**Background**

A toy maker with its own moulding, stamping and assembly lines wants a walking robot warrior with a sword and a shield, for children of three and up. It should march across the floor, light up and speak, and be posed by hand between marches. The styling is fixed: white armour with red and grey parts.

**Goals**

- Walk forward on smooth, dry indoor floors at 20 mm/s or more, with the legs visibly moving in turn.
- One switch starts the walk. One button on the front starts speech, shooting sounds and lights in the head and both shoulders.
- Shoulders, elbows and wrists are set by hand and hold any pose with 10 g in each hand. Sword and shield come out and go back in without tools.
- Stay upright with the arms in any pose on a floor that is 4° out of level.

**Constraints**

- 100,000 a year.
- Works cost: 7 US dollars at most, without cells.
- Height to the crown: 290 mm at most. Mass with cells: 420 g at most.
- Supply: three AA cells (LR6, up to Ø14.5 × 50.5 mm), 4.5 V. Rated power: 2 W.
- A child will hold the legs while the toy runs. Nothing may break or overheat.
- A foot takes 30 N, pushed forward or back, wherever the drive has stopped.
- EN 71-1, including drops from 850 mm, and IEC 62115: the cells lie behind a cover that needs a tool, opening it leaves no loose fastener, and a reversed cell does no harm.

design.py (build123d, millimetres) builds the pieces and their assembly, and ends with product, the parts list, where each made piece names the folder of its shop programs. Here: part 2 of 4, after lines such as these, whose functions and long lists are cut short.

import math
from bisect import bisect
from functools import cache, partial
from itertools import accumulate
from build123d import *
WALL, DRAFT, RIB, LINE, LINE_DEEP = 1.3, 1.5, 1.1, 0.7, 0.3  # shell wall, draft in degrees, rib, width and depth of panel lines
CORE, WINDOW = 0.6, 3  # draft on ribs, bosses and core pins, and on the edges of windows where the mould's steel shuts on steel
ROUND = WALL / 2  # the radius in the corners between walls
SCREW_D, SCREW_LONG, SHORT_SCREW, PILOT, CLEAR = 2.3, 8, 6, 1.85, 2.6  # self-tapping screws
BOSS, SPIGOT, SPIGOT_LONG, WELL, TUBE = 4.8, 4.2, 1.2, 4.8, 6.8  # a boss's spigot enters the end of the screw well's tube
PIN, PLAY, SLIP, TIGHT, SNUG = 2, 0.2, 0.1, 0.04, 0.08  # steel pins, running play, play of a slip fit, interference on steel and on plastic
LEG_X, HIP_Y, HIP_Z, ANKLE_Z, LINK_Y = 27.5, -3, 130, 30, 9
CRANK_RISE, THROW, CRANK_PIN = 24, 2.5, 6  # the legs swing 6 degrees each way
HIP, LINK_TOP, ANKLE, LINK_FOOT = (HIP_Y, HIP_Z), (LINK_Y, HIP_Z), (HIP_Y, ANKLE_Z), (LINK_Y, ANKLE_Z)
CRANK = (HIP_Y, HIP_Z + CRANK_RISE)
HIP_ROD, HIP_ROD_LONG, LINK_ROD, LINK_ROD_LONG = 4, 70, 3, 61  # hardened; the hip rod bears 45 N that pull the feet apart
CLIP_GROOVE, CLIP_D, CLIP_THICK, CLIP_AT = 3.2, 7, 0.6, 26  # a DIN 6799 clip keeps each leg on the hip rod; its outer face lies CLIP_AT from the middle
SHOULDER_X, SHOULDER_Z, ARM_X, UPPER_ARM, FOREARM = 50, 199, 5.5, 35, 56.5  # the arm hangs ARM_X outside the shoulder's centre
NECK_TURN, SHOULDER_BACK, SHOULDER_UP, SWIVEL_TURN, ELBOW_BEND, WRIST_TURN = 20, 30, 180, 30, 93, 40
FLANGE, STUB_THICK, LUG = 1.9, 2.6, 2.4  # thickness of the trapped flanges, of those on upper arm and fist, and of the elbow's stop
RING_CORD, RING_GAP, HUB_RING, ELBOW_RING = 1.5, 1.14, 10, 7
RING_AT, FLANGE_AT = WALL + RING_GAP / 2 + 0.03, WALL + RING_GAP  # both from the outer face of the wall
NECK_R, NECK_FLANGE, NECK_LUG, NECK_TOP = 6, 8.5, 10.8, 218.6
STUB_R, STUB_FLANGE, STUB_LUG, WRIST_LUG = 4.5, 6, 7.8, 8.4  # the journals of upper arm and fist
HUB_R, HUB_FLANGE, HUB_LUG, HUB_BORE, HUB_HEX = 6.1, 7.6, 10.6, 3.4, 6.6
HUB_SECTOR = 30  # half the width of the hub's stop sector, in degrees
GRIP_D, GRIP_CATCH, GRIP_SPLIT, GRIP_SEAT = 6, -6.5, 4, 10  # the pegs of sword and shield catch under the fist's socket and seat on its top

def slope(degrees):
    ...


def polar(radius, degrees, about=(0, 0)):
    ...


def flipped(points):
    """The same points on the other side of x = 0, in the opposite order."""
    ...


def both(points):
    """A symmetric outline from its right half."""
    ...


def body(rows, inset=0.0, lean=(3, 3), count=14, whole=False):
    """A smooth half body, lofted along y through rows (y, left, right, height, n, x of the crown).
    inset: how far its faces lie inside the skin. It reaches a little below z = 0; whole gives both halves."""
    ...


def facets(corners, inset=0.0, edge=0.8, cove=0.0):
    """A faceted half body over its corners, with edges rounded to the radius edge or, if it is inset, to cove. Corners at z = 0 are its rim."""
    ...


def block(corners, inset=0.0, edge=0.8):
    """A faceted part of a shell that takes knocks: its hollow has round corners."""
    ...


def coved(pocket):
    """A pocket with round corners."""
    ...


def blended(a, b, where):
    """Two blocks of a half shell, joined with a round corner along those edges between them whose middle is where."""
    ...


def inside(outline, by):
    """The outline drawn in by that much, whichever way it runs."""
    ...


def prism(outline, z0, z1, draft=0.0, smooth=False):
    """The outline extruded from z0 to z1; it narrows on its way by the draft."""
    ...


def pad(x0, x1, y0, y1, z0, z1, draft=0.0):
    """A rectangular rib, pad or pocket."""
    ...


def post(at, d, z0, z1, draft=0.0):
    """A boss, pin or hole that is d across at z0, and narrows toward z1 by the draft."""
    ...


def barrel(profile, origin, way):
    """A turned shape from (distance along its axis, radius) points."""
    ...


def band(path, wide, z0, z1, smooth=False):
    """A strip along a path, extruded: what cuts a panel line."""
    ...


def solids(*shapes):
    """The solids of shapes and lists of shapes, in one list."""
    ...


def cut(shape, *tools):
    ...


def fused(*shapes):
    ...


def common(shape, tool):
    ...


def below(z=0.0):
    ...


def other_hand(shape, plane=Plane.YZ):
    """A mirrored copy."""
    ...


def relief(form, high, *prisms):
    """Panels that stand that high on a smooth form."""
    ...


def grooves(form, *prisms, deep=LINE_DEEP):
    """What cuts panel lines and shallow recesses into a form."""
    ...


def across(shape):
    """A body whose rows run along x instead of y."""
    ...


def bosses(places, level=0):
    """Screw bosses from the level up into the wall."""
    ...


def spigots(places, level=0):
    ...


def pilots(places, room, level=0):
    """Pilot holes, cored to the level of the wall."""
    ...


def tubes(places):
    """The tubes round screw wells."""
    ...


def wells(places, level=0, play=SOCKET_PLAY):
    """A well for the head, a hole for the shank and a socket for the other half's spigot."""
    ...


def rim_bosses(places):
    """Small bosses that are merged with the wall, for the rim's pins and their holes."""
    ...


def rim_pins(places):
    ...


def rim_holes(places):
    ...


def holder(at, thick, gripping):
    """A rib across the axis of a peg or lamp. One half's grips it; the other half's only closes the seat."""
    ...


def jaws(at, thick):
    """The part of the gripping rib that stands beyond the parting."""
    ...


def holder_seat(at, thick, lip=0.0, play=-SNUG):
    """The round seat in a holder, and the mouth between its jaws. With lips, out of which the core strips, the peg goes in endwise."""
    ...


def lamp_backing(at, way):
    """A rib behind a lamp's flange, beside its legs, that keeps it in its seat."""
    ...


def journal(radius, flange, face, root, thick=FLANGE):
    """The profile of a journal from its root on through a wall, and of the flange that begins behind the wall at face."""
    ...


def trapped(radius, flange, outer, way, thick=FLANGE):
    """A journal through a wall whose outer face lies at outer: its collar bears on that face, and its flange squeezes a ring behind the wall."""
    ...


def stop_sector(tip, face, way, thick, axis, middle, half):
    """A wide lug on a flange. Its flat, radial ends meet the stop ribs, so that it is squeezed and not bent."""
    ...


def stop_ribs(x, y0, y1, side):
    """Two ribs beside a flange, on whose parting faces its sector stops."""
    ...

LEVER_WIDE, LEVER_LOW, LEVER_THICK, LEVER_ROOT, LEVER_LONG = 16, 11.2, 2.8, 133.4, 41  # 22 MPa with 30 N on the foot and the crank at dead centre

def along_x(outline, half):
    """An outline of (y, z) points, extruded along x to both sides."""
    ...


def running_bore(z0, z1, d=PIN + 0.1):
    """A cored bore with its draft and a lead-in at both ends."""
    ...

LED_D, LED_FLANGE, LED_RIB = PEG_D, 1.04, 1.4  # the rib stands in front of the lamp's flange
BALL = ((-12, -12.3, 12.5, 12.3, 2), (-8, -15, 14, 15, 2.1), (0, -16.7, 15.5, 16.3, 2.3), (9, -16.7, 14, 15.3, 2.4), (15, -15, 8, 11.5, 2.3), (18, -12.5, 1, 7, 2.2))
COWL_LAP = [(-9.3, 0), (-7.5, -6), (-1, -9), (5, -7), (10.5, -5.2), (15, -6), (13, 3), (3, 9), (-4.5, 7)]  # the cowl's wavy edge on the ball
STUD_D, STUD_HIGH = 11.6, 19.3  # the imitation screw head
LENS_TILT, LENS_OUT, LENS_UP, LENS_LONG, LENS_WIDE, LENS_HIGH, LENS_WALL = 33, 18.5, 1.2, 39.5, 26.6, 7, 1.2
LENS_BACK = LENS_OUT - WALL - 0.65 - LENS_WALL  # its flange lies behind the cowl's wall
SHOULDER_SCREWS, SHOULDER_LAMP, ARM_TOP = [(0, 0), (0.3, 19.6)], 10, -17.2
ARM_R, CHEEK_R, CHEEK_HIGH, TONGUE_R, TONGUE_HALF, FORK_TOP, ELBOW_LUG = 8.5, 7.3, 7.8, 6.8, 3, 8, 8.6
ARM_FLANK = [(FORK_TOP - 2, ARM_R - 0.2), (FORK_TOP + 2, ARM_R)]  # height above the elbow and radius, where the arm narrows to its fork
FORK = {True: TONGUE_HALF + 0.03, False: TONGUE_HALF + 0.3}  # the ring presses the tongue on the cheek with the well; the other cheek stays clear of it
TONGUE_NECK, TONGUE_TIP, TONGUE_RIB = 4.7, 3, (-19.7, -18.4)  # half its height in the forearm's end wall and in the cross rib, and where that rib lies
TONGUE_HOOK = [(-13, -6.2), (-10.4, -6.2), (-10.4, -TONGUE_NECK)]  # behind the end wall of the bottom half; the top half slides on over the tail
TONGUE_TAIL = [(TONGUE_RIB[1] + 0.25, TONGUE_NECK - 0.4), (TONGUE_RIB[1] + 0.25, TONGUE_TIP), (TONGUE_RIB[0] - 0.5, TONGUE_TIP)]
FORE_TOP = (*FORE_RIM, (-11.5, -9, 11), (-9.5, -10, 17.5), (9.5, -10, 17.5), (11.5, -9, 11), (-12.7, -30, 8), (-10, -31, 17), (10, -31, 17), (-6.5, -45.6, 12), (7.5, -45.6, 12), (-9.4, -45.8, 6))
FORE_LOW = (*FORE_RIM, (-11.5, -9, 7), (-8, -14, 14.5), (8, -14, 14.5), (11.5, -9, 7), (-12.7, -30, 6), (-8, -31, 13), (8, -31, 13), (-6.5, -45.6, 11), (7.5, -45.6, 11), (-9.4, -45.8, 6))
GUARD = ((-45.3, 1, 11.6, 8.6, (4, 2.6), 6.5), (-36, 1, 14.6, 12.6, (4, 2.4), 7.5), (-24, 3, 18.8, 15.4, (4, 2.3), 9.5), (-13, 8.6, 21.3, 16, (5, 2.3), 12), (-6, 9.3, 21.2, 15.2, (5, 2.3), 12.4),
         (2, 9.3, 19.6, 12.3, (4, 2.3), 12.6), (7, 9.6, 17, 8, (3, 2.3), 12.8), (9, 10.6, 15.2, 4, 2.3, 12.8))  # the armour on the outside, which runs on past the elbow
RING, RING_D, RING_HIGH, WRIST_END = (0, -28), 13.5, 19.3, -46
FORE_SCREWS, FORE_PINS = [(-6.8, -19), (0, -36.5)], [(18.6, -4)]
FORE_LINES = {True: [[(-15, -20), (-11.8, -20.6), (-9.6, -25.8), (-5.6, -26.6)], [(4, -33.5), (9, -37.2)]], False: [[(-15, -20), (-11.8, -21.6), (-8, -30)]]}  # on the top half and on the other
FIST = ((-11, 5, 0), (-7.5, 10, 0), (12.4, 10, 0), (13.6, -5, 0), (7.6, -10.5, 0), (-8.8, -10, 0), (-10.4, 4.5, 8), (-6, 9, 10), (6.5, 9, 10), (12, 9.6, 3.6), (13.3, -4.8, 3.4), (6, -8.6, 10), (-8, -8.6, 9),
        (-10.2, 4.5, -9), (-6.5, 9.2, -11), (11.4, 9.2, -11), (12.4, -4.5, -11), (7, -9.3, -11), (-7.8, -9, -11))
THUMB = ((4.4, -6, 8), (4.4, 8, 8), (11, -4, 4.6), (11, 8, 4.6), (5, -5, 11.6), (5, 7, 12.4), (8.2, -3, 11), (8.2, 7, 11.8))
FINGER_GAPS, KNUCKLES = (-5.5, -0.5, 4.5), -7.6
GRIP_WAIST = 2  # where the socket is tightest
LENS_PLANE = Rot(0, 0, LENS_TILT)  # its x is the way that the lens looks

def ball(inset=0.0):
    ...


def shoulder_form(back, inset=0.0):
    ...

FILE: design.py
def shoulder_ways(grow=0.0):
    """The openings for the lens, the hub's hexagon and the upper arm's journal."""
    oval = Wire.make_ellipse(LENS_LONG / 2 + 0.15 + grow, LENS_WIDE / 2 + 0.15 + grow, Plane((LENS_OUT - 2.6, LENS_UP, 0), x_dir=(0, 1, 0), z_dir=(1, 0, 0)))
    hexagon = Wire.make_polygon([(-14, *polar(HUB_HEX + 0.08 + grow, 60 * k)) for k in range(6)])
    return [LENS_PLANE * Solid.extrude(Face(oval), (6, 0, 0)), Solid.extrude(Face(hexagon), (4.6, 0, 0)), barrel([(ARM_TOP - 2, STUB_R + grow), (ARM_TOP + 2.6, STUB_R + grow)], (ARM_X, 0), (0, 1))]


@cache
def shoulder_skin(back):
    with BuildPart() as skin:
        add(shoulder_form(back))
        add(solids(relief(ball, 1.1, prism(COWL_LAP, 3, 30, smooth=True)), barrel([(12, STUD_D / 2 + 0.2), (STUD_HIGH - 0.7, STUD_D / 2), (STUD_HIGH, STUD_D / 2 - 0.7)], (0, 0), (0, 0, 1))))
        stud = [cut(post((0, 0), 8.8, STUD_HIGH - LINE_DEEP, 22), post((0, 0), 8.8 - 2 * LINE, 0, 23)), pad(-2.8, 2.8, -0.7, 0.7, STUD_HIGH - 0.6, 22)]
        add(solids(below(), stud), mode=Mode.SUBTRACT)
    return skin.part


def shoulder_half(back):
    room, seat = shoulder_form(back, WALL), ((SHOULDER_LAMP + LED_FLANGE, 0), LED_RIB)
    ribs = [LENS_PLANE * holder(*seat, not back), LENS_PLANE * pad(LENS_BACK - 1.4, LENS_BACK - 0.1, -10, 8, 9, 30, -CORE)]  # the second backs the lens
    if back:
        ribs += [*stop_ribs(ARM_X, ARM_TOP, ARM_TOP + FLANGE_AT + STUB_THICK, STUB_FLANGE + 0.35), LENS_PLANE * lamp_backing((SHOULDER_LAMP, 0), -1)]
    with BuildPart() as half:
        add(shoulder_skin(back))
        add(cut(room, ribs, tubes(SHOULDER_SCREWS) if back else bosses(SHOULDER_SCREWS)), mode=Mode.SUBTRACT)
        if not back:
            add([*spigots(SHOULDER_SCREWS), LENS_PLANE * jaws(*seat)])
        add([*shoulder_ways(), LENS_PLANE * holder_seat(*seat), *(wells(SHOULDER_SCREWS) if back else pilots(SHOULDER_SCREWS, room))], mode=Mode.SUBTRACT)
    return half.part


@cache
def make_left_shoulder_front():
    return shoulder_half(False)


@cache
def make_left_shoulder_back():
    return other_hand(shoulder_half(True), Plane.XY)


def make_right_shoulder_front():
    return other_hand(make_left_shoulder_front())


def make_right_shoulder_back():
    return other_hand(make_left_shoulder_back())


def lens_form(inset=0.0):
    """An oval dome on a short skirt; z = 0 is the back of its flange."""
    r, skirt = LENS_WIDE / 2 - inset, LENS_WALL + WALL + 0.7
    with BuildPart() as cap:
        with BuildSketch(Plane.XZ):
            with BuildLine():
                Polyline((0, skirt + LENS_HIGH - inset), (0, -bool(inset)), (r + 0.05, -bool(inset)), (r, skirt - inset / 2))
                TangentArc((0, skirt + LENS_HIGH - inset), (r, skirt - inset / 2), tangent=(1, 0))
            make_face()
        revolve(axis=Axis.Z)
    return scale(cap.part, ((LENS_LONG / 2 - inset) / r, 1, 1), about=(0, 0, 0), mode=Mode.PRIVATE)


def make_shoulder_lens():
    with BuildPart() as lens:
        with BuildSketch():
            Ellipse(LENS_LONG / 2 + 1, LENS_WIDE / 2 + 1)
        extrude(amount=LENS_WALL)
        add(lens_form())
        add(lens_form(LENS_WALL), mode=Mode.SUBTRACT)
    return lens.part


# Shoulder hub, along x from the middle of the robot
TORSO_SIDE, HUB_END, RING_X = 37.5, 30.6, 32.7


def hub_core(out=0.0):
    """The side core for the wires' way; it draws toward the torso."""
    return barrel([(HUB_END - 1 - out, HUB_BORE + (14 + out) * slope(CORE)), (SHOULDER_X - 7, HUB_BORE)], (0, 0), (1, 0))


def make_shoulder_hub():
    """Keyed to the shoulder by a hexagon, it turns in the torso against a rubber ring; the lamp's wires pass through it."""
    inner, outer, groove = TORSO_SIDE - WALL - 0.4, SHOULDER_X + BALL[0][0] + WALL + 0.45, HUB_RING / 2
    with BuildPart() as hub:
        add(barrel([(HUB_END - 0.08, 1), (HUB_END, HUB_R - 0.6), (HUB_END + 0.5, HUB_R), (RING_X - 1.05, HUB_R), (RING_X - 1, groove), (RING_X + 1, groove), (RING_X + 1.05, HUB_R),
                    (inner - FLANGE + 0.04, HUB_R), *journal(HUB_R, HUB_FLANGE, inner, TORSO_SIDE + 0.3)[-2::-1]], (0, 0), (1, 0)))
        with BuildSketch(Plane.YZ.offset(TORSO_SIDE + 0.2)):
            RegularPolygon(HUB_HEX, 6)
        extrude(amount=outer - TORSO_SIDE)
        add(barrel(journal(HUB_R - 1, HUB_FLANGE, outer, outer - 1), (0, 0), (1, 0)))
        add(stop_sector(HUB_LUG, inner, -1, FLANGE, (1, 0), 180, HUB_SECTOR))
        add(hub_core(), mode=Mode.SUBTRACT)
    return hub.part


def arm_room(well, grow=0.0):
    """The hollow of an upper arm half, which is drawn in side view about the elbow, and the fork at its lower end."""
    top = UPPER_ARM + ARM_TOP - 0.2 - WALL
    hollow = barrel([(4, ARM_R - WALL - 1 + grow), (FORK_TOP, ARM_R - WALL + grow), (top - 0.3 + grow, ARM_R - WALL + grow), (top + grow, STUB_R - WALL + grow), (top + 8, STUB_R - WALL + grow)], (0, 0), (0, 1))
    return [hollow, pad(-12, 12, -12, FORK_TOP + grow / 5, -1, FORK[well] + grow / 5, 1), post((0, 0), 2 * (CHEEK_R - WALL + grow), 1, CHEEK_HIGH - WALL + grow, 2)]


def upper_arm_half(well):
    """The two tubes butt and make the elbow's pivot: the screw is tightened on them, and the ring alone sets the friction."""
    top, at = UPPER_ARM + ARM_TOP, [(0, 0)]
    with BuildPart() as half:
        add(barrel([(0, CHEEK_R - 0.6), *ARM_FLANK, (top - 0.4, ARM_R), *trapped(STUB_R, STUB_FLANGE, top, 1, STUB_THICK)[1:]], (0, 0), (0, 1)))
        add(barrel([(0, CHEEK_R + 0.1), (CHEEK_HIGH - 0.9, CHEEK_R - 0.1), (CHEEK_HIGH, CHEEK_R - 1)], (0, 0), (0, 0, 1)))
        add(stop_sector(STUB_LUG, top + FLANGE_AT, 1, STUB_THICK, (0, 1), 180, 90 - SWIVEL_TURN))
        add(solids(below(), cut(fused(arm_room(well)), pad(-ARM_R - 1, -0.12, TONGUE_R + 0.4, FORK_TOP + 1.2, -2, 12, -CORE))), mode=Mode.SUBTRACT)  # with the shelf that stops the straight arm
        add(post((0, 0), TUBE, 0, CHEEK_HIGH - 1, -CORE))
        if well:
            add(wells(at), mode=Mode.SUBTRACT)
        else:
            add([post((0, 0), SPIGOT, 0.2 - SPIGOT_LONG, 1), post((0, 0), 2 * (CHEEK_R - WALL) + 0.3, TONGUE_HALF + RING_GAP, CHEEK_HIGH - 1, -CORE)])  # the second seats the ring
            add(post((0, 0), PILOT, -2, CHEEK_HIGH - 1.4, CORE), mode=Mode.SUBTRACT)
    return half.part


def make_upper_arm_boss_half():
    return upper_arm_half(False)


def make_upper_arm_well_half():
    return other_hand(upper_arm_half(True), Plane.XY)


def make_elbow_tongue():
    """A closed eye with the lug that stops the straight arm; its tail is shut in between the forearm's halves. Drawn in side view, with x toward the upper arm."""
    with BuildPart() as tongue:
        with BuildSketch():
            Circle(TONGUE_R)
            Polygon((0, TONGUE_NECK), (TONGUE_HOOK[0][0], TONGUE_NECK), *TONGUE_TAIL, *((x, -y) for x, y in TONGUE_TAIL[::-1]), *TONGUE_HOOK, (0, -TONGUE_NECK), align=None)
            Polygon((0, 0), (0, -LUG - 2), (ELBOW_LUG - 0.2, -LUG), (ELBOW_LUG, 0), align=None)
            Circle(TUBE / 2 + 0.15, mode=Mode.SUBTRACT)
        extrude(amount=TONGUE_HALF, both=True)
        core = [(-5.5, 3), (-14, 3), (-18.4, 1.6), (-18.4, -1.6), (-14, -3), (-5.5, -3)]
        add([prism(core, s * (TONGUE_HALF + 0.1), s * 0.8, 2) for s in (1, -1)], mode=Mode.SUBTRACT)
    return tongue.part


def forearm_form(corners, inset=0.0):
    return fused(block(corners, inset), body(GUARD, inset, (3, 3), 16))


def forearm_room(corners, inset):
    """One hollow for forearm and guard: the wall between them is cored away."""
    high = max(p[2] for p in corners) * 0.55 + 5.3 - inset
    return fused(forearm_form(corners, inset), common(pad(5, 12.4, -24, -8, -0.8, high, 1), facets(corners, inset + 0.05).translate((6, 0, 0))))


def tongue_seat(high, y0, y1, grow=0.0):
    half = TONGUE_HALF + SLIP / 2 + grow
    return pad(-half - 0.06, half + 0.06, y0, y1, -1, high + SLIP / 4 + grow, CORE)


def forearm_ways(grow=0.0):
    """The seats for the elbow's tongue and the fist's journal."""
    return [tongue_seat(TONGUE_NECK, -11, -7.5, grow), barrel([(WRIST_END - 2, STUB_R + grow), (WRIST_END + 2.6, STUB_R + grow)], (0, 0), (0, 1))]


def forearm_half(top):
    corners = FORE_TOP if top else FORE_LOW
    room, skin = forearm_room(corners, WALL), partial(facets, corners)
    ribs = [*(bosses if top else tubes)(FORE_SCREWS), *rim_bosses(FORE_PINS), pad(FORE_SCREWS[0][0], TONGUE_HALF + 2.2, *TONGUE_RIB, -2, 30, -CORE),
            pad(-2.4, -0.02, WRIST_END, WRIST_END + FLANGE_AT + STUB_THICK - 0.2, STUB_FLANGE + 0.35, 30, -CORE)]  # the last stops the wrist
    with BuildPart() as half:
        add(forearm_form(corners))
        add(grooves(skin, [band(line, LINE, -3 if line[0][0] < 0 else 9, 30) for line in FORE_LINES[top]]), mode=Mode.SUBTRACT)
        if top:
            add(barrel([(15, RING_D / 2 + 0.1), (RING_HIGH - 0.6, RING_D / 2), (RING_HIGH, RING_D / 2 - 0.6)], RING, (0, 0, 1)))
            add(post(RING, RING_D - 4.6, RING_HIGH - 1.4, 24, -10), mode=Mode.SUBTRACT)
        add(solids(below(), cut(room, ribs)), mode=Mode.SUBTRACT)
        if top:
            add([*spigots(FORE_SCREWS), *rim_pins(FORE_PINS)])
        add([*forearm_ways(), tongue_seat(TONGUE_TIP, TONGUE_RIB[0] - 1, TONGUE_RIB[1] + 1), *(pilots(FORE_SCREWS, room) if top else wells(FORE_SCREWS) + rim_holes(FORE_PINS))], mode=Mode.SUBTRACT)
    return half.part


@cache
def make_left_forearm_top():
    return forearm_half(True)


@cache
def make_left_forearm_bottom():
    return other_hand(forearm_half(False), Plane.XY)


def make_right_forearm_top():
    return other_hand(make_left_forearm_top())


def make_right_forearm_bottom():
    return other_hand(make_left_forearm_bottom())


def fist_hollow(grow=0.0):
    """Cored from below."""
    mouth = [(-9.2, 4.2), (-6, 8), (10.4, 8), (11.3, -4.1), (6.6, -8.2), (-6.9, -8)]
    roof = [(min(x, 6.6), y, 8.2) for x, y in inside(mouth, 0.7)]
    return facets((*((*p, -12) for p in mouth), *((*p, 3.2) for p in inside(mouth, 0.27)), *roof), -grow, 0)


def wrist_core(out=0.0):
    """The side core in the fist's journal."""
    return barrel([(8.9, STUB_R - 1.7), (16 + out, STUB_R - 1.7 + (7 + out) * slope(1))], (0, 0), (0, 1))


@cache
def make_left_fist():
    wrist, r = FOREARM + WRIST_END, (GRIP_D - SNUG) / 2
    bore = [(z, r + (abs(z - GRIP_WAIST) - 2) * slope(CORE)) for z in (GRIP_CATCH - 1, GRIP_WAIST - 2, GRIP_WAIST + 2, GRIP_SEAT - 0.8)]
    with BuildPart() as fist:
        add([facets(FIST), facets(THUMB)])
        add(solids(barrel(trapped(STUB_R, STUB_FLANGE, wrist, 1, STUB_THICK), (0, 0), (0, 1)), stop_sector(WRIST_LUG, wrist + FLANGE_AT, 1, STUB_THICK, (0, 1), 0, 90 - WRIST_TURN)))
        gaps = grooves(partial(facets, FIST), [pad(-14, 14, -14, KNUCKLES, z - 0.45, z + 0.45) for z in FINGER_GAPS], deep=0.6)
        add(solids(gaps, cut(fist_hollow(), post((0, 0), GRIP_D + 2.6, GRIP_CATCH, 10, -CORE)), wrist_core()), mode=Mode.SUBTRACT)
        add(barrel([*bore, (GRIP_SEAT + 0.5, GRIP_D / 2 + 0.8)], (0, 0), (0, 0, 1)), mode=Mode.SUBTRACT)
    return fist.part


def make_right_fist():
    return other_hand(make_left_fist())


# ---------------------------------------------------------------- Sword and shield
# Both are drawn flat, with y along the grip and y = 0 in the middle of the fist.
BLADE = [(1.2, 125), (-1.6, 124.6), (-3.2, 122), (-7.4, 105.4), (-8.2, 89), (-14.4, 62.5), (-9, 56.2), (-6, 49.5), (-4.6, 46.6), (-13, 46), (-16.4, 42.4), (-3, 30.8),
         (5, 33.5), (11.4, 39.6), (12.3, 48.4), (16.7, 52.8), (16.5, 62.5), (10.2, 94.4), (3.2, 121)]
BLADE_PANEL = [(-1.2, 122.5), (-2.3, 121.5), (-6.4, 105.2), (-7.2, 88.9), (-13.2, 62.8), (-8.1, 56.8), (-1.3, 49.8), (6.9, 57.3), (5.7, 86.3)]
BLADE_LINES = [[(-4.4, 103), (-3, 77.9), (0.5, 74.8)], [(-5.8, 86), (-7, 66.9), (0, 60.3)]]
GUARD_LINES = [[(8.4, 47), (7.8, 42), (5.2, 39.4)], [(-11.5, 42.3), (-3.5, 35.3)]]
BLADE_HALF, PANEL_HALF, EYE, EYE_D, EYE_HOLE, EYE_HALF, GRIP_RINGS = 0.95, 1.4, (0, 28.5), 12.6, 7, 3.6, (13.8, 16.8, 19.8)
SHIELD = ((-69.5, -4.4, 4.4, 3.6, 3), (-56, -6.6, 6.6, 8.5, 2.6), (-43, -9.4, 9.4, 11.6, 2.4), (-28, -13.6, 13.6, 12.2, 2.8), (-14, -15.4, 15.4, 12.4, 3), (-3, -17, 17, 12.5, 3), (6, -23.5, 23.5, 12.5, 3),
          (16, -29.6, 29.6, 12.5, 3), (28, -31.3, 31.3, 11.6, 3), (39, -28.8, 28.8, 9, 2.8), (50, -23.2, 23.2, 5.2, 2.8), (59, -21, 21, 3.2, 2.8))
SHIELD_OUT, SHIELD_NOTCH = 7, both([(4.8, 33), (7, 38), (13.7, 43), (15.7, 56), (16.7, 57.9), (18.4, 58.6), (20, 57.9), (22.4, 55), (26, 55), (26, 64)])  # the rim lies SHIELD_OUT in front of the grip
SHIELD_Y = both([(0.9, -44), (3.6, -10), (4.8, 10.5), (19.6, 27.3), (18.4, 29), (3.5, 16.3)])
SHIELD_DASHES = [[(10.2, 4.6), (11.9, 2.9), (21.2, 12.3), (19.8, 14)], [(8.8, 2), (11.2, 0.6), (10.8, -7.6), (8.7, -9.6)], [(8.3, -12.2), (10, -14), (9.6, -21), (8, -23)]]
SHIELD_LINES = [[(14.4, 42.6), (19.6, 36), (22.8, 28), (21.8, 19), (16, 14.6), (6.8, 6), (6, -23.7), (7.8, -28.7), (3.2, -45.4), (2.6, -65)],
                [(15.4, 45.2), (22.6, 35.6), (24.8, 27), (23, 16.6)],  # the step round the centre plate
                [(15.4, 45.6), (27, 48.4)], [(23, 34), (33, 36)], [(24.4, 24.6), (33, 25.2)], [(23, 16.8), (31, 14)], [(16.6, 54.6), (22.4, 52.6)]]  # across the wing and the horn
SHIELD_BARS, SHIELD_WALL = (-46, -48, -50), 1.1  # across the rib at the point
HORN_TIP, HORN_RAMP = 56, 8  # where the hollow behind the horns ends, and the length of its ramp
TENON_AT, TENON_WIDE, TENON_THICK, TENON_END, SOCKET_MOUTH = 14.6, 5, 4, 17, 12.5  # the shield's grip is solvent-bonded in a socket behind it


def peg():
    """A peg with a collar. Its fluted upper part bears in the socket; below it two prongs snap under the socket, and pull out again over the barbs' sloping backs."""
    r, tip = GRIP_D / 2, GRIP_CATCH - 2.8
    shank = barrel([(tip, r - 0.7), (tip + 1.2, r), (GRIP_SEAT, r), (GRIP_SEAT + 0.04, r + 1.1), (GRIP_SEAT + 1.4, r + 1.1), (GRIP_SEAT + 1.5, 1)], (0, 0), (0, 1))
    barb = [(1.6, GRIP_CATCH), (r - 0.15, GRIP_CATCH), (r + 0.35, GRIP_CATCH - 0.45), (r + 0.35, GRIP_CATCH - 0.8), (r - 0.8, tip + 0.1), (1.6, tip + 0.1)]
    return cut(fused(shank, [prism(outline, -0.8, 0.8) for outline in (barb, flipped(barb))]), [pad(-1.1 - low / 20, 1.1 + low / 20, tip - 1, top, s * low, s * 5, -1) for s in (1, -1) for top, low in ((GRIP_SPLIT, 0), (GRIP_SEAT - 0.5, 1))])


def make_sword():
    with BuildPart() as sword:
        add([prism(BLADE, 0, BLADE_HALF, 25), prism(BLADE_PANEL, BLADE_HALF - 0.2, PANEL_HALF, 20)])
        add([*(band(line, LINE, PANEL_HALF - 0.3, 3) for line in BLADE_LINES), *(band(line, LINE, BLADE_HALF - 0.3, 3) for line in GUARD_LINES)], mode=Mode.SUBTRACT)
        add(barrel([(0, EYE_D / 2), (EYE_HALF - 0.9, EYE_D / 2 - 0.1), (EYE_HALF, EYE_D / 2 - 1)], EYE, (0, 0, 1)))
        add(barrel([(0, EYE_HOLE / 2), (EYE_HALF - 0.5, EYE_HOLE / 2 + 0.1), (EYE_HALF, EYE_HOLE / 2 + 0.6)], EYE, (0, 0, 1)), mode=Mode.SUBTRACT)
        mirror(about=Plane.XY)
        wrap = [(y + step, r) for y in GRIP_RINGS for step, r in ((-0.9, 2.35), (-0.5, 2.75), (0.5, 2.75), (0.9, 2.35))]
        add(solids(peg(), barrel([(11, 2.35), *wrap, (EYE[1] - EYE_D / 2 + 1.2, 2.35)], (0, 0), (0, 1))))
    return sword.part


def shield_form(inset=0.0):
    return body(SHIELD, inset, (20, 20), 20)


def shield_room(inset=SHIELD_WALL):
    """The hollow runs out at 45 degrees under the horns, so that their tips are solid and blunt."""
    end, top = HORN_TIP + SHIELD_WALL - inset, SHIELD[-1][0]
    return cut(shield_form(inset), along_x([(end + 1, -1), (top, -1), (top, HORN_RAMP), (end - HORN_RAMP, HORN_RAMP)], 40))


def shield_notch():
    return prism(SHIELD_NOTCH, -2, 20, -DRAFT)


def make_shield():
    mouth, (x, y) = SOCKET_MOUTH - SHIELD_OUT, (TENON_THICK / 2 + 0.03, TENON_WIDE / 2 + 0.03)
    with BuildPart() as shield:
        add(shield_form())
        add(relief(shield_form, 0.5, [prism(o, 2, 20) for o in (SHIELD_Y, *SHIELD_DASHES, *map(flipped, SHIELD_DASHES))]))
        lines = grooves(shield_form, [band(path, LINE, 1, 20) for line in SHIELD_LINES for path in (line, flipped(line))], [band([(-3, y), (3, y)], LINE, 1, 20) for y in SHIELD_BARS])
        socket = pad(-x - 1.3, x + 1.3, TENON_AT - y - 1.3, TENON_AT + y + 1.3, mouth, 20, -CORE)
        add(solids(below(), lines, shield_notch(), cut(shield_room(), socket)), mode=Mode.SUBTRACT)
        add([pad(-x, x, TENON_AT - y, TENON_AT + y, mouth, TENON_END - SHIELD_OUT + 0.03), pad(-x - 0.1, x + 0.1, TENON_AT - y - 0.1, TENON_AT + y + 0.1, mouth + 1.9, mouth - 0.1, -4)], mode=Mode.SUBTRACT)
    return shield.part


def make_shield_grip():
    """A peg for the fist and an arm that reaches forward, along x, to the shield."""
    with BuildPart() as grip:
        with BuildSketch() as side:
            low, high = TENON_AT - TENON_WIDE / 2, TENON_AT + TENON_WIDE / 2
            Polygon((-2.3, GRIP_SEAT + 1), (2.3, GRIP_SEAT + 1), (2.3, low), (TENON_END - 0.5, low), (TENON_END, low + 0.5), (TENON_END, high - 0.5), (TENON_END - 0.5, high), (-2.3, high), align=None)
            fillet([v for v in side.vertices() if v.X < 3 and v.Y > GRIP_SEAT + 2], 1)
        extrude(amount=TENON_THICK / 2, both=True)
        add(peg())
    return grip.part


# ---------------------------------------------------------------- Gearbox
# Drawn in side view like the legs: x runs backward, y up, z to the robot's left.
MODULE, BACKLASH, SHIFT, FACE_WIDE = 0.5, 0.1, 0.3, 2
STAGES = ((8, 28), (10, 33), (10, 31), (10, 34))  # pinion and wheel from the motor on: 122 to 1
RATIO = math.prod(wheel / pinion for pinion, wheel in STAGES)
LINES_OF_CENTRES = (90, 90, 84.5, 84.5)  # from each wheel up to its pinion
AXES = [CRANK]
for (pinion, wheel), way in zip(STAGES[::-1], LINES_OF_CENTRES[::-1]):
    AXES.insert(0, polar(MODULE * (pinion + wheel) / 2, way, AXES[0]))
MOTOR, FIRST, SECOND, THIRD = AXES[:4]
WHEEL_Z = (3.9, 6.6, 0.6, -2.4)  # where each wheel's face begins
CASE = [(-9, 124), (14, 124), (14, 143), (10.85, 147), (10.85, 204.3), (-12.8, 204.3), (-12.8, 166), (-13.8, 162), (-13.8, 134)]
CASE_HALF, END_PLAY = 11, 0.3
CASE_IN = CASE_HALF - WALL
CASE_SCREWS, CASE_EAR = [(-7.2, 139.5), (7.4, 138.5)], (-1, 206.9)
MOTOR_FACE, MOTOR_LONG, MOTOR_D, MOTOR_FLATS, MOTOR_EDGE, MOTOR_BOSS, MOTOR_SHAFT = -1.6, 25, 20.1, 15.1, 0.8, 6.15, 9.5  # FA-130 size
PINION_HUB, PINION_HUB_ENDS, PINION_TIGHT = 4.8, (0.5, 3.3), 0.03  # 34 MPa round the bore
SHAFT_END, LONG_SHAFT, SHORT_SHAFT = 11, 20, 10
DOGS, DOG_IN, DOG_OUT, DOG_HIGH, DOG_FLANK = 6, 3.6, 6, 0.7, 45  # the flanks' lean from the axis and the spring set the clutch's torque
CRANK_D, CRANK_FLAT, CRANK_HALF = 3, 1, 12.2  # a D-shaft, 2.5 over the flat
JOURNAL_D, JOURNAL_END, WEB_D, WEB_IN, WEB_OUT, CRANK_PIN_END = 5.4, 7.4, 11.4, CASE_HALF + END_PLAY, 13.2, 16.6  # the eccentric, from the middle outward
ECCENTRIC_TIGHT = 0.09  # the eccentrics' sockets hold against the thrust of the clutch's spring
SPRING_SEAT = WHEEL_Z[3] + FACE_WIDE
SPRING_D, SPRING_WIRE, SPRING_COILS, SPRING_FITTED, SPRING_FREE = 4.4, 0.5, 6, JOURNAL_END - SPRING_SEAT, 12.4  # 1.8 N/mm, 8.2 N on the greased teeth: the clutch slips at 70 mN m
HIP_BOSS, HIP_FACE = 6.6, LEG_X - LEVER_LOW - LEVER_THICK - PLAY  # the legs run against these bosses
BUTTON_Z, KEY_BACK, KEY_WIDE, KEY_DEEP, KEY_STEM, KEY_TRAVEL = 145.2, -13.85, 6, 3.5, 3.5, 0.3  # 6 x 6 tactile switch
SWITCH_Z, SWITCH_FACE, SWITCH, SWITCH_KNOB, SWITCH_TRAVEL = 146.6, 22, (11.6, 5.8, 5), 3, 3  # SS12 slide switch, without ears
SPEAKER_Z, SPEAKER_FACE, SPEAKER_D, SPEAKER_DEEP = 172, -19.5, 27, 5


def teeth(count, shift):
    """The outline of an involute gear, with a tooth on +x."""
    pitch, pressure = MODULE * count / 2, math.radians(20)
    base, tip, root = pitch * math.cos(pressure), pitch + MODULE * (0.9 + shift), pitch - MODULE * (1.2 - shift)
    involute = lambda r: math.sqrt(max(r * r / base ** 2 - 1, 0)) - math.acos(min(base / r, 1))
    half = lambda r: math.degrees((MODULE * (math.pi / 2 + 2 * shift * math.tan(pressure)) - BACKLASH / 2) / (2 * pitch) + involute(pitch) - involute(r))
    foot, edges = max(base, root), []
    for k in range(count):
        at = lambda r, side, k=k: polar(r, 360 * k / count + side * half(r))
        for side in (-1, 1):
            edges.append(Edge.make_three_point_arc(at(foot, side), at((foot + tip) / 2, side), at(tip, side)))
            if root < base:
                edges.append(Edge.make_line(at(root, side), at(foot, side)))
        edges += [Edge.make_line(at(tip, -1), at(tip, 1)), Edge.make_line(at(root, 1), at(root, -1, k + 1))]
    return Face(Wire(edges))


def toothed(count, z0, z1):
    return Solid.extrude(Pos(0, 0, z0) * teeth(count, SHIFT if count < 17 else -SHIFT), (0, 0, z1 - z0))


def press_bore(z0, z1, d=PIN - TIGHT, at=(0, 0)):
    """A bore that grips over its last 3 mm, with a lead-in at z0."""
    way = math.copysign(1, z1 - z0)
    seat = z1 - way * min(2.9, abs(z1 - z0) - 0.5)
    return barrel([(z0, d / 2 + 0.3), (z0 + way * 0.3, d / 2 + 0.001 + abs(seat - z0) * slope(CORE)), (seat, d / 2), (z1, d / 2)], at, (0, 0, 1))


def keyed_bore(z0, z1, tight=TIGHT):
    """A bore that grips the crank shaft, with its flat toward +y and a lead-in at z0."""
    flat, way = CRANK_FLAT - tight / 2, math.copysign(1, z1 - z0)
    side = [(-3, z0), (flat + 0.3, z0), (flat + 0.02, z0 + way * 0.3), (flat, z1 - way * 2.9), (flat, z1), (-3, z1)]
    return common(press_bore(z0, z1, CRANK_D - tight), along_x(side, 3))


def make_motor_pinion():
    """Only the plain hub grips, so the teeth carry no hoop stress. It is pressed on until it is flush with the shaft's end."""
    (low, high), end = PINION_HUB_ENDS, MOTOR_FACE + MOTOR_SHAFT
    with BuildPart() as pinion:
        add([post((0, 0), PINION_HUB, low, high), toothed(STAGES[0][0], high, end)])
        add([press_bore(low, high - 0.2, PIN - PINION_TIGHT), post((0, 0), PIN + 0.02, high - 0.2, end, -CORE)], mode=Mode.SUBTRACT)
    return pinion.part

def compound_gear(stage, far):
    """The wheel of that stage, with the next stage's pinion reaching to far."""
    low, high = WHEEL_Z[stage], WHEEL_Z[stage] + FACE_WIDE
    with BuildPart() as gear:
        add([toothed(STAGES[stage][1], low, high), toothed(STAGES[stage + 1][0], min(far, high), max(far, low))])
        if stage == 1:
            add(post((0, 0), 4.4, high, CASE_IN - END_PLAY))
        box = gear.part.bounding_box()
        add(running_bore(box.min.Z, box.max.Z), mode=Mode.SUBTRACT)
    return gear.part


def make_first_gear():
    return compound_gear(0, CASE_IN - END_PLAY)


def make_second_gear():
    return compound_gear(1, WHEEL_Z[2] - 0.3)


def make_third_gear():
    return compound_gear(2, WHEEL_Z[3] - 1)


def dogs(z0, z1, first):
    """Face teeth with sloping flanks, which ride over each other when the legs are held."""
    half, root = 90 / DOGS, DOG_HIGH / 2 * slope(DOG_FLANK) - 0.04
    return [prism(inside([polar(r, first + k * 360 / DOGS + s * half) for r, s in ((DOG_IN, -1), (DOG_OUT, -1), (DOG_OUT, 1), (DOG_IN, 1))], -root), z0, z1, DOG_FLANK) for k in range(DOGS)]


def make_output_gear():
    """Loose on the crank shaft; the spring presses it into the clutch."""
    low = WHEEL_Z[3]
    with BuildPart() as gear:
        add([toothed(STAGES[3][1], low, low + FACE_WIDE), *dogs(low, low - DOG_HIGH, 0)])
        add(post((0, 0), JOURNAL_D, low, low - DOG_HIGH + 0.1))
        add(running_bore(low - DOG_HIGH + 0.1, low + FACE_WIDE, CRANK_D + SLIP), mode=Mode.SUBTRACT)
    return gear.part


def make_clutch():
    """Keyed by the shaft's flat, and pressed on up to the right eccentric."""
    face, end, r = WHEEL_Z[3] - DOG_HIGH, -JOURNAL_END, JOURNAL_D / 2
    with BuildPart() as clutch:
        with BuildSketch(Plane.XZ):
            Polygon((0, end), (r + 0.1, end), (r + 0.3, face - 2), (r + 0.8, face - WALL), (DOG_OUT + 0.6, face - WALL), (DOG_OUT + 0.6, face), (0, face), align=None)
        revolve(axis=Axis.Z)
        add(dogs(face, face + DOG_HIGH, 180 / DOGS))
        add(keyed_bore(end, face), mode=Mode.SUBTRACT)
    return clutch.part


def coil(d, wire, long):
    with BuildPart() as spring:
        with BuildSketch():
            Circle(d / 2)
            Circle(d / 2 - wire, mode=Mode.SUBTRACT)
        extrude(amount=long)
    return spring.part


def make_clutch_spring():
    return coil(SPRING_D, SPRING_WIRE, SPRING_FITTED)


def make_eccentric():
    """Pressed home on an end of the crank shaft, with its hub as the journal. The pin lies square to the flat, so that two stand 180 degrees apart."""
    r, taper = JOURNAL_D / 2, (WEB_IN - JOURNAL_END) * slope(CORE) / 2
    with BuildPart() as eccentric:
        with BuildSketch(Plane.XZ):
            Polygon((0, JOURNAL_END), (r - 0.3, JOURNAL_END), (r - taper, JOURNAL_END + 0.3), (r + taper, WEB_IN), (WEB_D / 2, WEB_IN), (WEB_D / 2, WEB_OUT), (0, WEB_OUT), align=None)
        revolve(axis=Axis.Z)
        with BuildSketch(Plane.XY.offset(WEB_OUT)):
            with Locations((THROW, 0)):
                Circle(CRANK_PIN / 2)
        extrude(amount=CRANK_PIN_END - WEB_OUT)
        chamfer(eccentric.edges().filter_by(GeomType.CIRCLE).sort_by(Axis.Z)[-1], 0.4)
        add([keyed_bore(JOURNAL_END, CRANK_HALF, ECCENTRIC_TIGHT), post((THROW, 0), CRANK_PIN / 2, WEB_OUT + 0.2, CRANK_PIN_END, -2)], mode=Mode.SUBTRACT)
    return eccentric.part


def rod(d, long):
    with BuildPart() as pin:
        Cylinder(d / 2, long)
        chamfer(pin.edges().filter_by(GeomType.CIRCLE), d / 10)
    return pin.part


def make_crank_shaft():
    with BuildPart() as shaft:
        add(rod(CRANK_D, 2 * CRANK_HALF))
        split(bisect_by=Plane.XZ.offset(-CRANK_FLAT))
    return shaft.part


CLIP_GROOVES = [sorted((s * CLIP_AT, s * (CLIP_AT - CLIP_THICK - 0.04))) for s in (1, -1)]


def make_hip_rod():
    """A slip fit in the gearbox; its clips and the legs centre it."""
    with BuildPart() as pin:
        add(rod(HIP_ROD, HIP_ROD_LONG))
        for ends in CLIP_GROOVES:
            add(cut(post((0, 0), 2 * HIP_ROD, *ends), post((0, 0), CLIP_GROOVE, *ends)), mode=Mode.SUBTRACT)
    return pin.part


def make_link_rod():
    return rod(LINK_ROD, LINK_ROD_LONG)


def motor_outline(grow=0.0):
    return (Face(Wire.make_circle(MOTOR_D / 2 + grow)) & Face.make_rect(30, MOTOR_FLATS + 2 * grow)).faces()[0]


def motor_pocket(grow=0.0):
    """Its round corner clears the drawn edge of the motor's can."""
    wire = lambda g, z: Pos(*MOTOR, z) * motor_outline(g + grow).outer_wire()
    pocket = Solid.make_loft([wire(PLAY / 2, -MOTOR_FACE - grow), wire(PLAY / 2 + 11 * slope(CORE), 11 - MOTOR_FACE)], ruled=True)
    return pocket.fillet(ROUND, pocket.faces().sort_by(Axis.Z)[0].edges())


def bearing_bore(at, d, z0, z1):
    """A bore from z0 outward, with a lead-in at its outer end, z1."""
    return barrel([(z0, d / 2), (z1 - 0.3, d / 2), (z1 + 0.2, d / 2 + 0.5)], at, (0, 0, 1))


def motor_corners():
    """What is cored away round the motor's pocket."""
    wall = Solid.make_loft([Pos(*MOTOR, z) * motor_outline(g).outer_wire() for g, z in ((2.4, 0), (2.2, 13))], ruled=True)
    return cut(pad(-20, 20, MOTOR[1] - MOTOR_FLATS / 2, 210, -MOTOR_FACE, 12, -1), wall)


def case_room(left, grow=0.0):
    """On the right the room ends below the motor's pocket."""
    room = prism(inside(CASE, RIB - grow), -1, CASE_IN + grow, 1)
    if not left:
        room = cut(room, pad(-20, 20, MOTOR[1] - MOTOR_FLATS / 2 - WALL + grow, 210, -2, 12, -1)).solid()
    return room if grow else coved(room)


def key_ways(grow=0.0):
    """The tactile switch's pocket, with slots for its legs and a seat for its plunger."""
    half, front = KEY_WIDE / 2 + 0.06 + grow, KEY_BACK - KEY_DEEP - 0.06 - grow
    return [pad(front - 0.04, KEY_BACK + grow + 0.04, BUTTON_Z - half - 0.04, BUTTON_Z + half + 0.04, -1, half, CORE),
            pad(KEY_BACK - 1.1 - grow, KEY_BACK + grow + 0.04, BUTTON_Z - 6, BUTTON_Z + 6, -1, 2.7 + grow, CORE),
            barrel([(-3, KEY_STEM / 2 + PLAY + grow), (1, KEY_STEM / 2 + PLAY + grow)], (front, BUTTON_Z), (1, 0))]


def case_half(left):
    """Each half is drawn with z pointing to its own outside."""
    room, out = case_room(left), 1 if left else -1
    ribs = [*(tubes if left else bosses)(CASE_SCREWS), *(post(at, d + 2.6, CASE_IN - 1.4, 12, -CORE) for at, d in ((HIP, HIP_ROD), (LINK_TOP, LINK_ROD), (CRANK, JOURNAL_D)))]
    if left:  # a half boss beside the second gear keeps the third in place
        ribs.append(common(post(THIRD, 5.4, WHEEL_Z[2] + FACE_WIDE + END_PLAY, 12, -CORE), pad(-20, 20, 150, THIRD[1] - 0.2, 0, 12, -CORE)))
    else:
        ribs += [post(SECOND, 4.6, END_PLAY + 0.3 - WHEEL_Z[2], 12, -CORE), post(THIRD, 4.6, END_PLAY + 1 - WHEEL_Z[3], 12, -CORE)]
    with BuildPart() as half:
        add(prism(CASE, 0, CASE_HALF, 1))
        if not left:
            add(motor_corners(), mode=Mode.SUBTRACT)
        add([pad(KEY_BACK - KEY_DEEP - 1.2, -13, BUTTON_Z - 4.3, BUTTON_Z + 4.3, 0, 4.3, 1),  # cradle for the tactile switch
             pad(11, SWITCH_FACE - SWITCH[2] - 0.05, SWITCH_Z - 2.8, SWITCH_Z - 1.4, 0, 4, 1),  # backs the slide switch
             pad(SPEAKER_FACE + SPEAKER_DEEP + 0.05, -12, SPEAKER_Z - 0.7, SPEAKER_Z + 0.7, 0, 4, 1),  # backs the speaker
             pad(10.5, NUT_BACK - 0.1, DOOR_SCREW[1] - 2.8, DOOR_SCREW[1] - 1.6, 0, 2, 1),  # backs the door's nut
             post(HIP, HIP_BOSS, CASE_HALF - 0.5, HIP_FACE, 1),
             post(CASE_EAR, TUBE if left else BOSS + 1, 0, 5 if left else 7, 1), pad(CASE_EAR[0] - 2.5, CASE_EAR[0] + 2.5, CASE[4][1] - 1, CASE_EAR[1], 0, 4.8 if left else 6.8, 1)])
        if left:
            add([post(at, 4.4, CASE_HALF - 0.5, SHAFT_END + 1.2, 3) for at in (FIRST, SECOND, THIRD)])
        add(solids(cut(room, ribs), key_ways()), mode=Mode.SUBTRACT)
        holes = [bearing_bore(at, d, 0, face) for at, d, face in ((CRANK, JOURNAL_D + PLAY, CASE_HALF), (HIP, HIP_ROD + SLIP, HIP_FACE), (LINK_TOP, LINK_ROD + SLIP, CASE_HALF))]
        if left:
            holes += [*wells([*CASE_SCREWS, CASE_EAR]), *(post(at, PIN + 0.24, 2, SHAFT_END + 0.1, CORE) for at in (FIRST, SECOND, THIRD))]
        else:
            add([*spigots([*CASE_SCREWS, CASE_EAR]), post(FIRST, 4.4, END_PLAY - WHEEL_Z[0], CASE_IN + 0.5, -CORE)])
            holes += [*pilots(CASE_SCREWS, room), post(CASE_EAR, PILOT, -2, 6, CORE), motor_pocket(), bearing_bore(MOTOR, MOTOR_BOSS - TIGHT, -1, -MOTOR_FACE),
                      post(FIRST, PIN + 0.1, -4, SHORT_SHAFT - SHAFT_END + 0.1, CORE), *(post(at, PIN + 0.23, -1, LONG_SHAFT - SHAFT_END + 0.1, CORE) for at in (SECOND, THIRD))]
        add(holes, mode=Mode.SUBTRACT)
    return half.part


def make_gearbox_left():
    return case_half(True)


def make_gearbox_right():
    return other_hand(case_half(False), Plane.XY)


# ---------------------------------------------------------------- Torso
# Both halves are drawn with x across, y up and z toward their own outside.
CHEST = ((0, 175, 214, 26.5, (4.5, 3.2), 195), (11, 175, 216.5, 26.3, (4.5, 2.8), 195), (20, 177, 219, 25.5, (4.5, 2.5), 196), (29, 180, 216.3, 23.7, (4, 2.4), 197),
         (35, 183, 213.8, 19.3, (3.5, 2.3), 198), (39, 186, 212, 13, (3, 2.2), 199))
CHEST_TRIM = tuple(both([(TORSO_SIDE, 226, 0), (TORSO_SIDE, 186.5, 0), (36.7, 223, 30), (36.7, 198.5, 30), (37.2, 188, 11), (10, 174.5, 0), (10, 176, 18), (10, 186.5, 30)]))
RIBCAGE = tuple(both([(34, 196, 0), (33.5, 184, 0), (27, 166, 0), (20, 161.6, 0), (31, 195, 17), (30.3, 178, 16), (25, 168, 16), (16, 163, 19), (12, 195, 24), (11, 182, 24), (7, 162.5, 22.8)]))
WAIST = tuple(both([(19.8, 145, 0), (19.8, 173, 0), (19, 146, 13), (19, 172, 13), (12, 146.5, 21.6), (12, 171.5, 21.6)]))
BELT = tuple(both([(26.3, 153, 0), (27.8, 141.5, 0), (12.5, 126.6, 0), (23, 152.3, 19.5), (25.3, 142, 20.8), (11, 152.5, 23.6), (10.5, 128.5, 25), (11, 142, 25.3)]))
BELT_PLATE = ((14.5, 149.5, 21), (17, 151.6, 21), (22.8, 151.6, 19), (25.2, 142.3, 20), (15, 135, 23.2), (15.2, 148.8, 24.6), (17.5, 151, 24), (22, 151, 22.2), (24, 142.8, 22.8), (15.6, 136.6, 25.4))
BUCKLE = tuple(both([(12, 157, 0), (14.5, 140, 0), (11.8, 126.2, 0), (10.5, 156, 22), (13, 139, 24), (7.3, 153, 27), (8.7, 138.5, 27.7), (10, 128.7, 27), (11.3, 128, 24)]))
CROTCH = tuple(both([(13.1, 140, 0), (13.1, 104, 0), (10, 101.5, 0), (12.5, 139, 22), (12.6, 106, 18), (9.5, 102.5, 17), (10, 138, 26.3), (10, 123, 26.3), (8.5, 105.5, 22.8)]))
BREAST = tuple(both([(12, 213, 0), (9, 184, 0), (11, 211.6, 25), (7.5, 185.3, 25), (8.3, 208, 29), (9, 198, 29.3), (5, 187, 28.3)]))
THROAT = tuple(both([(10.6, 215.2, 0), (10.6, 206, 0), (9.8, 214.4, 17), (9.8, 206.6, 17)]))  # the step in front of the collar
CHEST_LINE, RIB_LINE, EMBLEM = [(9.5, 193), (12.3, 199.8), (18.1, 206.4), (23.4, 211.4), (29.5, 217.5)], [(20.5, 181.5), (32, 174)], both([(2.4, 192.5), (5.5, 198.8), (6.6, 206)])
AB_PLATES = [(both([(6, 163.2), (9.6, 172), (9.6, 176.2)]), 1.6), ([(10.8, 180.5), (16.5, 180.5), (15.5, 165.5), (9, 164), (10.8, 172)], 1.1), ([(17.7, 180), (23, 181), (22.5, 169), (16.9, 166.5)], 1.4)]  # outline, height
COD_BAND, COD_PANEL, COD_SLOTS, VENTS = both([(9.7, 123.4), (9.7, 127.8)]), both([(5.8, 109), (6.8, 122.4)]), ((120.2, 2.7), (117.2, 3), (114.2, 3.3), (111.2, 3.6)), (180.4, 177.9)
BUCKLE_PLATE = both([(9, 129.6), (7.4, 137.6)])
BUTTON, BUTTON_SEAT, BUTTON_FACE = (14, 9), 25.5, 29
BUTTON_FLANGE = BUTTON_SEAT - 0.4  # it stays clear of the shell, which so can't hold the switch down
COLLAR_R = 12.8
# The back
BACK_DEPTH, PACK = 0.88, tuple(both([(30.2, 164.3, 0), (30.2, 212.7, 0), (29.7, 164.8, 30), (29.7, 212.2, 30)]))
TAB_HOOD = tuple(both([(14.6, 205, 0), (14.6, 214.7, 0), (14.1, 205.5, 29.9), (14.1, 214.2, 29.9)]))  # over the pockets for the door's tabs
SWITCH_PLATE = tuple(both([(12, 136, 0), (12, 161, 0), (10.5, 138, 23.5), (10.5, 159.5, 23.5)]))
DOOR_POST, DOOR_SCREW = tuple(both([(7, 152.5, 0), (7, 166.5, 0), (6, 153.8, 28.5), (6, 166, 28.5)])), (0, 158.6)
CELL_D, CELL_LONG, CELL_PITCH, CELL_Z, CELL_DEPTH = 14.3, 50.3, 14.7, 188.5, 19.8  # AA cells, IEC LR6: 14.5 x 50.5 at most
BAY_HALF, BAY_HIGH, BAY_FLOOR, DOOR_SEAT, DOOR_HALF = 27.7, 22.2, 12.5, 28.5, 28.4
DOOR_TABS, DOOR_TAB, DOOR_HOOK, DOOR_SLIDE = (9, -9), 6, 1.6, 2
# The door's screw is captive (IEC 62115): its thread is wound through a tapped hole in the door, in which its waist then turns freely. It runs in an ISO 4032 nut
DOOR_THREAD, DOOR_PITCH, DOOR_SCREW_LONG, DOOR_NECK, DOOR_NECK_LONG = 2.5, 0.45, 8, 1.8, 5.2
NUT_FLATS, NUT_THICK, NUT_BACK, NUT_WEB = 5, 2, 22.4, 1
CELL_ROWS = [CELL_Z + k * CELL_PITCH for k in (-1, 0, 1)]
STRIP, CONTACT_WIDE, CONTACT_HIGH, CONTACT_BAR, DIMPLE_D, DIMPLE_HIGH, TAIL, TAIL_LONG = 0.3, 6.2, 11, 2.4, 2.6, 0.5, 2.4, 3.6
KEY_PROUD = 0.65  # shoulders stand so far in front of each dimple: a plus nub (5.5 at most, 1 high) reaches it between them, a minus end (7 at least) doesn't
CELL_TIP = BAY_HALF - STRIP - DIMPLE_HIGH
# A coil at each minus end gives 3.7 to 4.8 N on cells of 49.2 to 50.5, and takes no set when a fall presses it solid
COIL_D, COIL_WIRE, COIL_TURNS, COIL_FITTED, COIL_FREE = 4.6, 0.4, 4, CELL_TIP + BAY_HALF - STRIP - CELL_LONG, 9.3
CELL_WAYS = (1, -1, 1)  # where each cell's plus end points
CONTACTS = [(-1, CELL_ROWS[0], 1), (1, CELL_Z - CELL_PITCH / 2, 2), (-1, CELL_Z + CELL_PITCH / 2, 2), (1, CELL_ROWS[2], 1)]  # side, height, legs
CHEST_SCREWS, PELVIS_SCREWS, TORSO_JOINT = both([(20, 208), (19.5, 171)]), [(20.2, 146.7), (-20.2, 146.7), (0, 112)], 7
TORSO_SCREWS, TORSO_PINS = CHEST_SCREWS + PELVIS_SCREWS, both([(28.6, 214.2), (31, 183)])
BOARD, BOARD_Z, BOARD_FACE, BOARD_SCREW = (50, 17.4, 1.2), 196, 19.2, 10


def chest(inset=0.0):
    return across(body(tuple((-r[0], *r[1:]) for r in CHEST[:0:-1]) + CHEST, inset, (3, 3), 18))


def flatter(corners):
    return tuple((x, y, z * BACK_DEPTH) for x, y, z in corners)


def trunk(upper, inset=0.0):
    """The chest, trimmed at its sides and below, on the ribcage. Its hollow has round corners along the trim."""
    upper = common(upper, block(CHEST_TRIM, inset, 0)).solid()
    if inset >= WALL:
        upper = upper.fillet(ROUND, [edge for edge in upper.faces().filter_by(GeomType.BSPLINE).edges() if (edge @ 0.5).Z > 0])
    return fused(upper, block(RIBCAGE, inset))


def collar(inset=0.0):
    top = NECK_TOP - inset
    ring = barrel([(208, COLLAR_R + 0.3 - inset), (top - 0.25, COLLAR_R - inset), (top + 0.15, 2)], (0, 0), (0, 1))
    return ring.fillet(ROUND, [ring.edges().filter_by(GeomType.CIRCLE).sort_by(Axis.Y)[1]]) if inset >= WALL else ring


@cache
def front_form(inset=0.0):
    """On the skin, the waist's step on the belt and the collar's on the throat have round corners."""
    waist, neck = [block(WAIST, inset), block(BELT, inset)], [collar(inset), block(THROAT, inset)]
    if not inset:
        waist, neck = blended(*waist, lambda p: p.Y > BELT[0][1] - 2 and p.Z > 0), blended(*neck, lambda p: p.Y > THROAT[0][1] - 1.2 and p.Z > 3)
    return fused(trunk(chest(inset), inset), waist, neck, [block(corners, inset) for corners in (BUCKLE, CROTCH, BREAST)])


@cache
def back_form(inset=0.0):
    """On the skin, the battery box's steps on the chest, the waist's on the belt and the door post's on the switch plate have round corners."""
    pack, waist, belt, *plate = (block(corners, inset) for corners in (PACK, WAIST, flatter(BELT), SWITCH_PLATE, DOOR_POST))
    upper, ledge = chest(inset), 17  # the belt is a ledge beside the waist up to this depth
    if not inset:
        upper, plate = blended(upper, pack, lambda p: p.Z > BAY_FLOOR and abs(p.X) > PACK[1][0] - 0.7), blended(*plate, lambda p: p.Z > SWITCH_FACE)
        belt = blended(common(waist, below(ledge)), belt, lambda p: p.Y > BELT[0][1] - 2 and 0 < p.Z < ledge - 0.1)
    return fused(trunk(upper, inset), pack, waist, belt, plate, collar(inset), block(flatter(CROTCH), inset), block(TAB_HOOD, inset))


def torso_ways(depth=1.0, grow=0.0):
    """The openings for the neck, the shoulder hubs and the tops of the legs."""
    arch = [(9.3, -1), (32, -1), (31.6, 17.2 * depth - 0.2), (9.6, 23.9 * depth - 0.2)]
    roof = Solid.extrude(Face(Wire.make_polygon([(x, 120, z) for x, z in arch])), (0, 30, 0))
    leg = common(roof, pad(5, 40, 126, 143, -1, 30, WINDOW))
    hub = barrel([(HUB_END - 1, HUB_R + 0.1 + grow), (TORSO_SIDE + 2, HUB_R + 0.1 + grow)], (0, SHOULDER_Z), (1, 0))
    return solids(barrel([(NECK_TOP - 3, NECK_R + grow), (NECK_TOP + 2, NECK_R + grow)], (0, 0), (0, 1)), leg, other_hand(leg), hub, other_hand(hub))


def torso_ribs():
    """The seats of the hubs' friction rings, the shelf under the gearbox, and the rim's bosses."""
    return [*rim_bosses(TORSO_PINS), *(pad(s * (RING_X - 0.8), s * (RING_X + 0.8), SHOULDER_Z - 9, SHOULDER_Z + 9.5, -2, 30, -CORE) for s in (1, -1)), pad(-6, 6, CASE[0][1] - 1.3, CASE[0][1] - 0.2, -2, 30, -CORE)]


def oblong(size, z0, z1, grow=0.0):
    """The belt button's outline."""
    wide, high = size[0] + 2 * grow, size[1] + 2 * grow
    plate = Face.make_rect(wide, high, Plane((0, BUTTON_Z, z0)))
    return Solid.extrude(plate.fillet_2d(high / 2 - 0.6, plate.vertices()), (0, 0, z1 - z0))


def make_torso_front():
    room, ribcage, crotch = front_form(WALL), partial(facets, RIBCAGE), partial(facets, CROTCH)
    mounts = [(s * BOARD_SCREW, BOARD_Z) for s in (1, -1)]
    ring = cut(post((0, SPEAKER_Z), SPEAKER_D + 2.6, -SPEAKER_FACE - 2.4, 30, -CORE), post((0, SPEAKER_Z), SPEAKER_D + 0.2, 0, -SPEAKER_FACE), post((0, SPEAKER_Z), SPEAKER_D - 2, 0, 31, CORE))
    ribs = [*torso_ribs(), *bosses(TORSO_SCREWS, TORSO_JOINT), *spigots(TORSO_SCREWS, TORSO_JOINT), *bosses(mounts, BOARD_FACE), ring, oblong(BUTTON, BUTTON_SEAT, 30, 1.2),
            pad(-RIB / 2, RIB / 2, 134.5, 138.5, 0.1 - CASE[-1][0], 30, -CORE)]  # holds the gearbox back
    with BuildPart() as front:
        add(front_form())
        plates = [relief(ribcage, high, prism(o, 12, 30)) for outline, high in AB_PLATES for o in ([outline] if outline[-1][0] < 0 else [outline, flipped(outline)])]
        add(solids(plates, relief(crotch, 0.9, prism(COD_BAND, 20, 30), prism(COD_PANEL, 20, 30)), facets(BELT_PLATE, 0, 0.5), other_hand(facets(BELT_PLATE, 0, 0.5)),
                   relief(partial(facets, BUCKLE), 0.5, prism(BUCKLE_PLATE, 26, 30)),
                   prism(both([PACK[0][:2], (PACK[0][0], 190)]), -0.2, WALL, 1)))  # the last closes the battery box
        lines = [grooves(chest, [band(path, LINE, -3, 30, True) for path in (CHEST_LINE, flipped(CHEST_LINE))]), grooves(ribcage, [band(path, LINE, 2, 30) for path in (RIB_LINE, flipped(RIB_LINE))]),
                 grooves(partial(facets, BREAST), cut(prism(EMBLEM, 26, 32), prism(inside(EMBLEM, LINE), 25, 33))), grooves(crotch, [pad(-x, x, y - 0.7, y + 0.7, 20, 30) for y, x in COD_SLOTS], deep=0.1)]
        add(solids(below(), lines), mode=Mode.SUBTRACT)
        add(cut(room, ribs), mode=Mode.SUBTRACT)
        add([*torso_ways(), *rim_holes(TORSO_PINS), *pilots(TORSO_SCREWS, room, TORSO_JOINT), *(post(at, PILOT, BOARD_FACE - 0.2, BOARD_FACE + 5.5, CORE) for at in mounts),
             oblong(BUTTON, 24, 32, PLAY), oblong(BUTTON, 23.5, BUTTON_SEAT, 1.2), *(pad(-6.5, 6.5, y - 0.6, y + 0.6, 20.5, 30, -1) for y in VENTS)], mode=Mode.SUBTRACT)
    return front.part


def bay(grow=0.0):
    """The battery bay."""
    return pad(-BAY_HALF - grow, BAY_HALF + grow, CELL_Z - BAY_HIGH - grow, CELL_Z + BAY_HIGH + grow, BAY_FLOOR - grow, 34, -CORE)


def door_recess(grow=0.0):
    return pad(-DOOR_HALF - PLAY - grow, DOOR_HALF + PLAY + grow, 150, CELL_Z + BAY_HIGH + PLAY + grow, DOOR_SEAT - grow, 34, -CORE)


def tab_ways():
    """Cores that come through the bay's wall and form the pockets for the door's tabs."""
    top = CELL_Z + BAY_HIGH
    blades = [pad(x - DOOR_TAB / 2 - 1.4, x + DOOR_TAB / 2 + 1.4, top - 1.5, top + 5, 8, DOOR_SEAT, WINDOW) for x in DOOR_TABS]
    return solids([cut(blade, pad(-20, 20, top + DOOR_HOOK + 0.8, top + 9, 7, 30, -CORE)) for blade in blades])


def leg_places(legs):
    return [(k - (legs - 1) / 2) * CELL_PITCH for k in range(legs)]


def contact_slots():
    """A shoulder on each side of a contact's leg, which keys the cell, and a low lip behind which the leg is pressed."""
    front, half = CELL_TIP - KEY_PROUD, (CONTACT_WIDE - TIGHT) / 2
    edges = [(s, y + leg + w * half, w) for s, y, legs in CONTACTS for leg in leg_places(legs) for w in (1, -1)]
    return [*(pad(s * front, s * (BAY_HALF + 1), y, y + w * 1.4, BAY_FLOOR - 0.2, BAY_FLOOR + CONTACT_HIGH - 0.4, CORE) for s, y, w in edges),
            *(pad(s * (front + 0.1), s * (BAY_HALF - STRIP + TIGHT), y - w * 0.9, y + w * 0.5, BAY_FLOOR - 0.2, BAY_FLOOR + 2.9) for s, y, w in edges)]
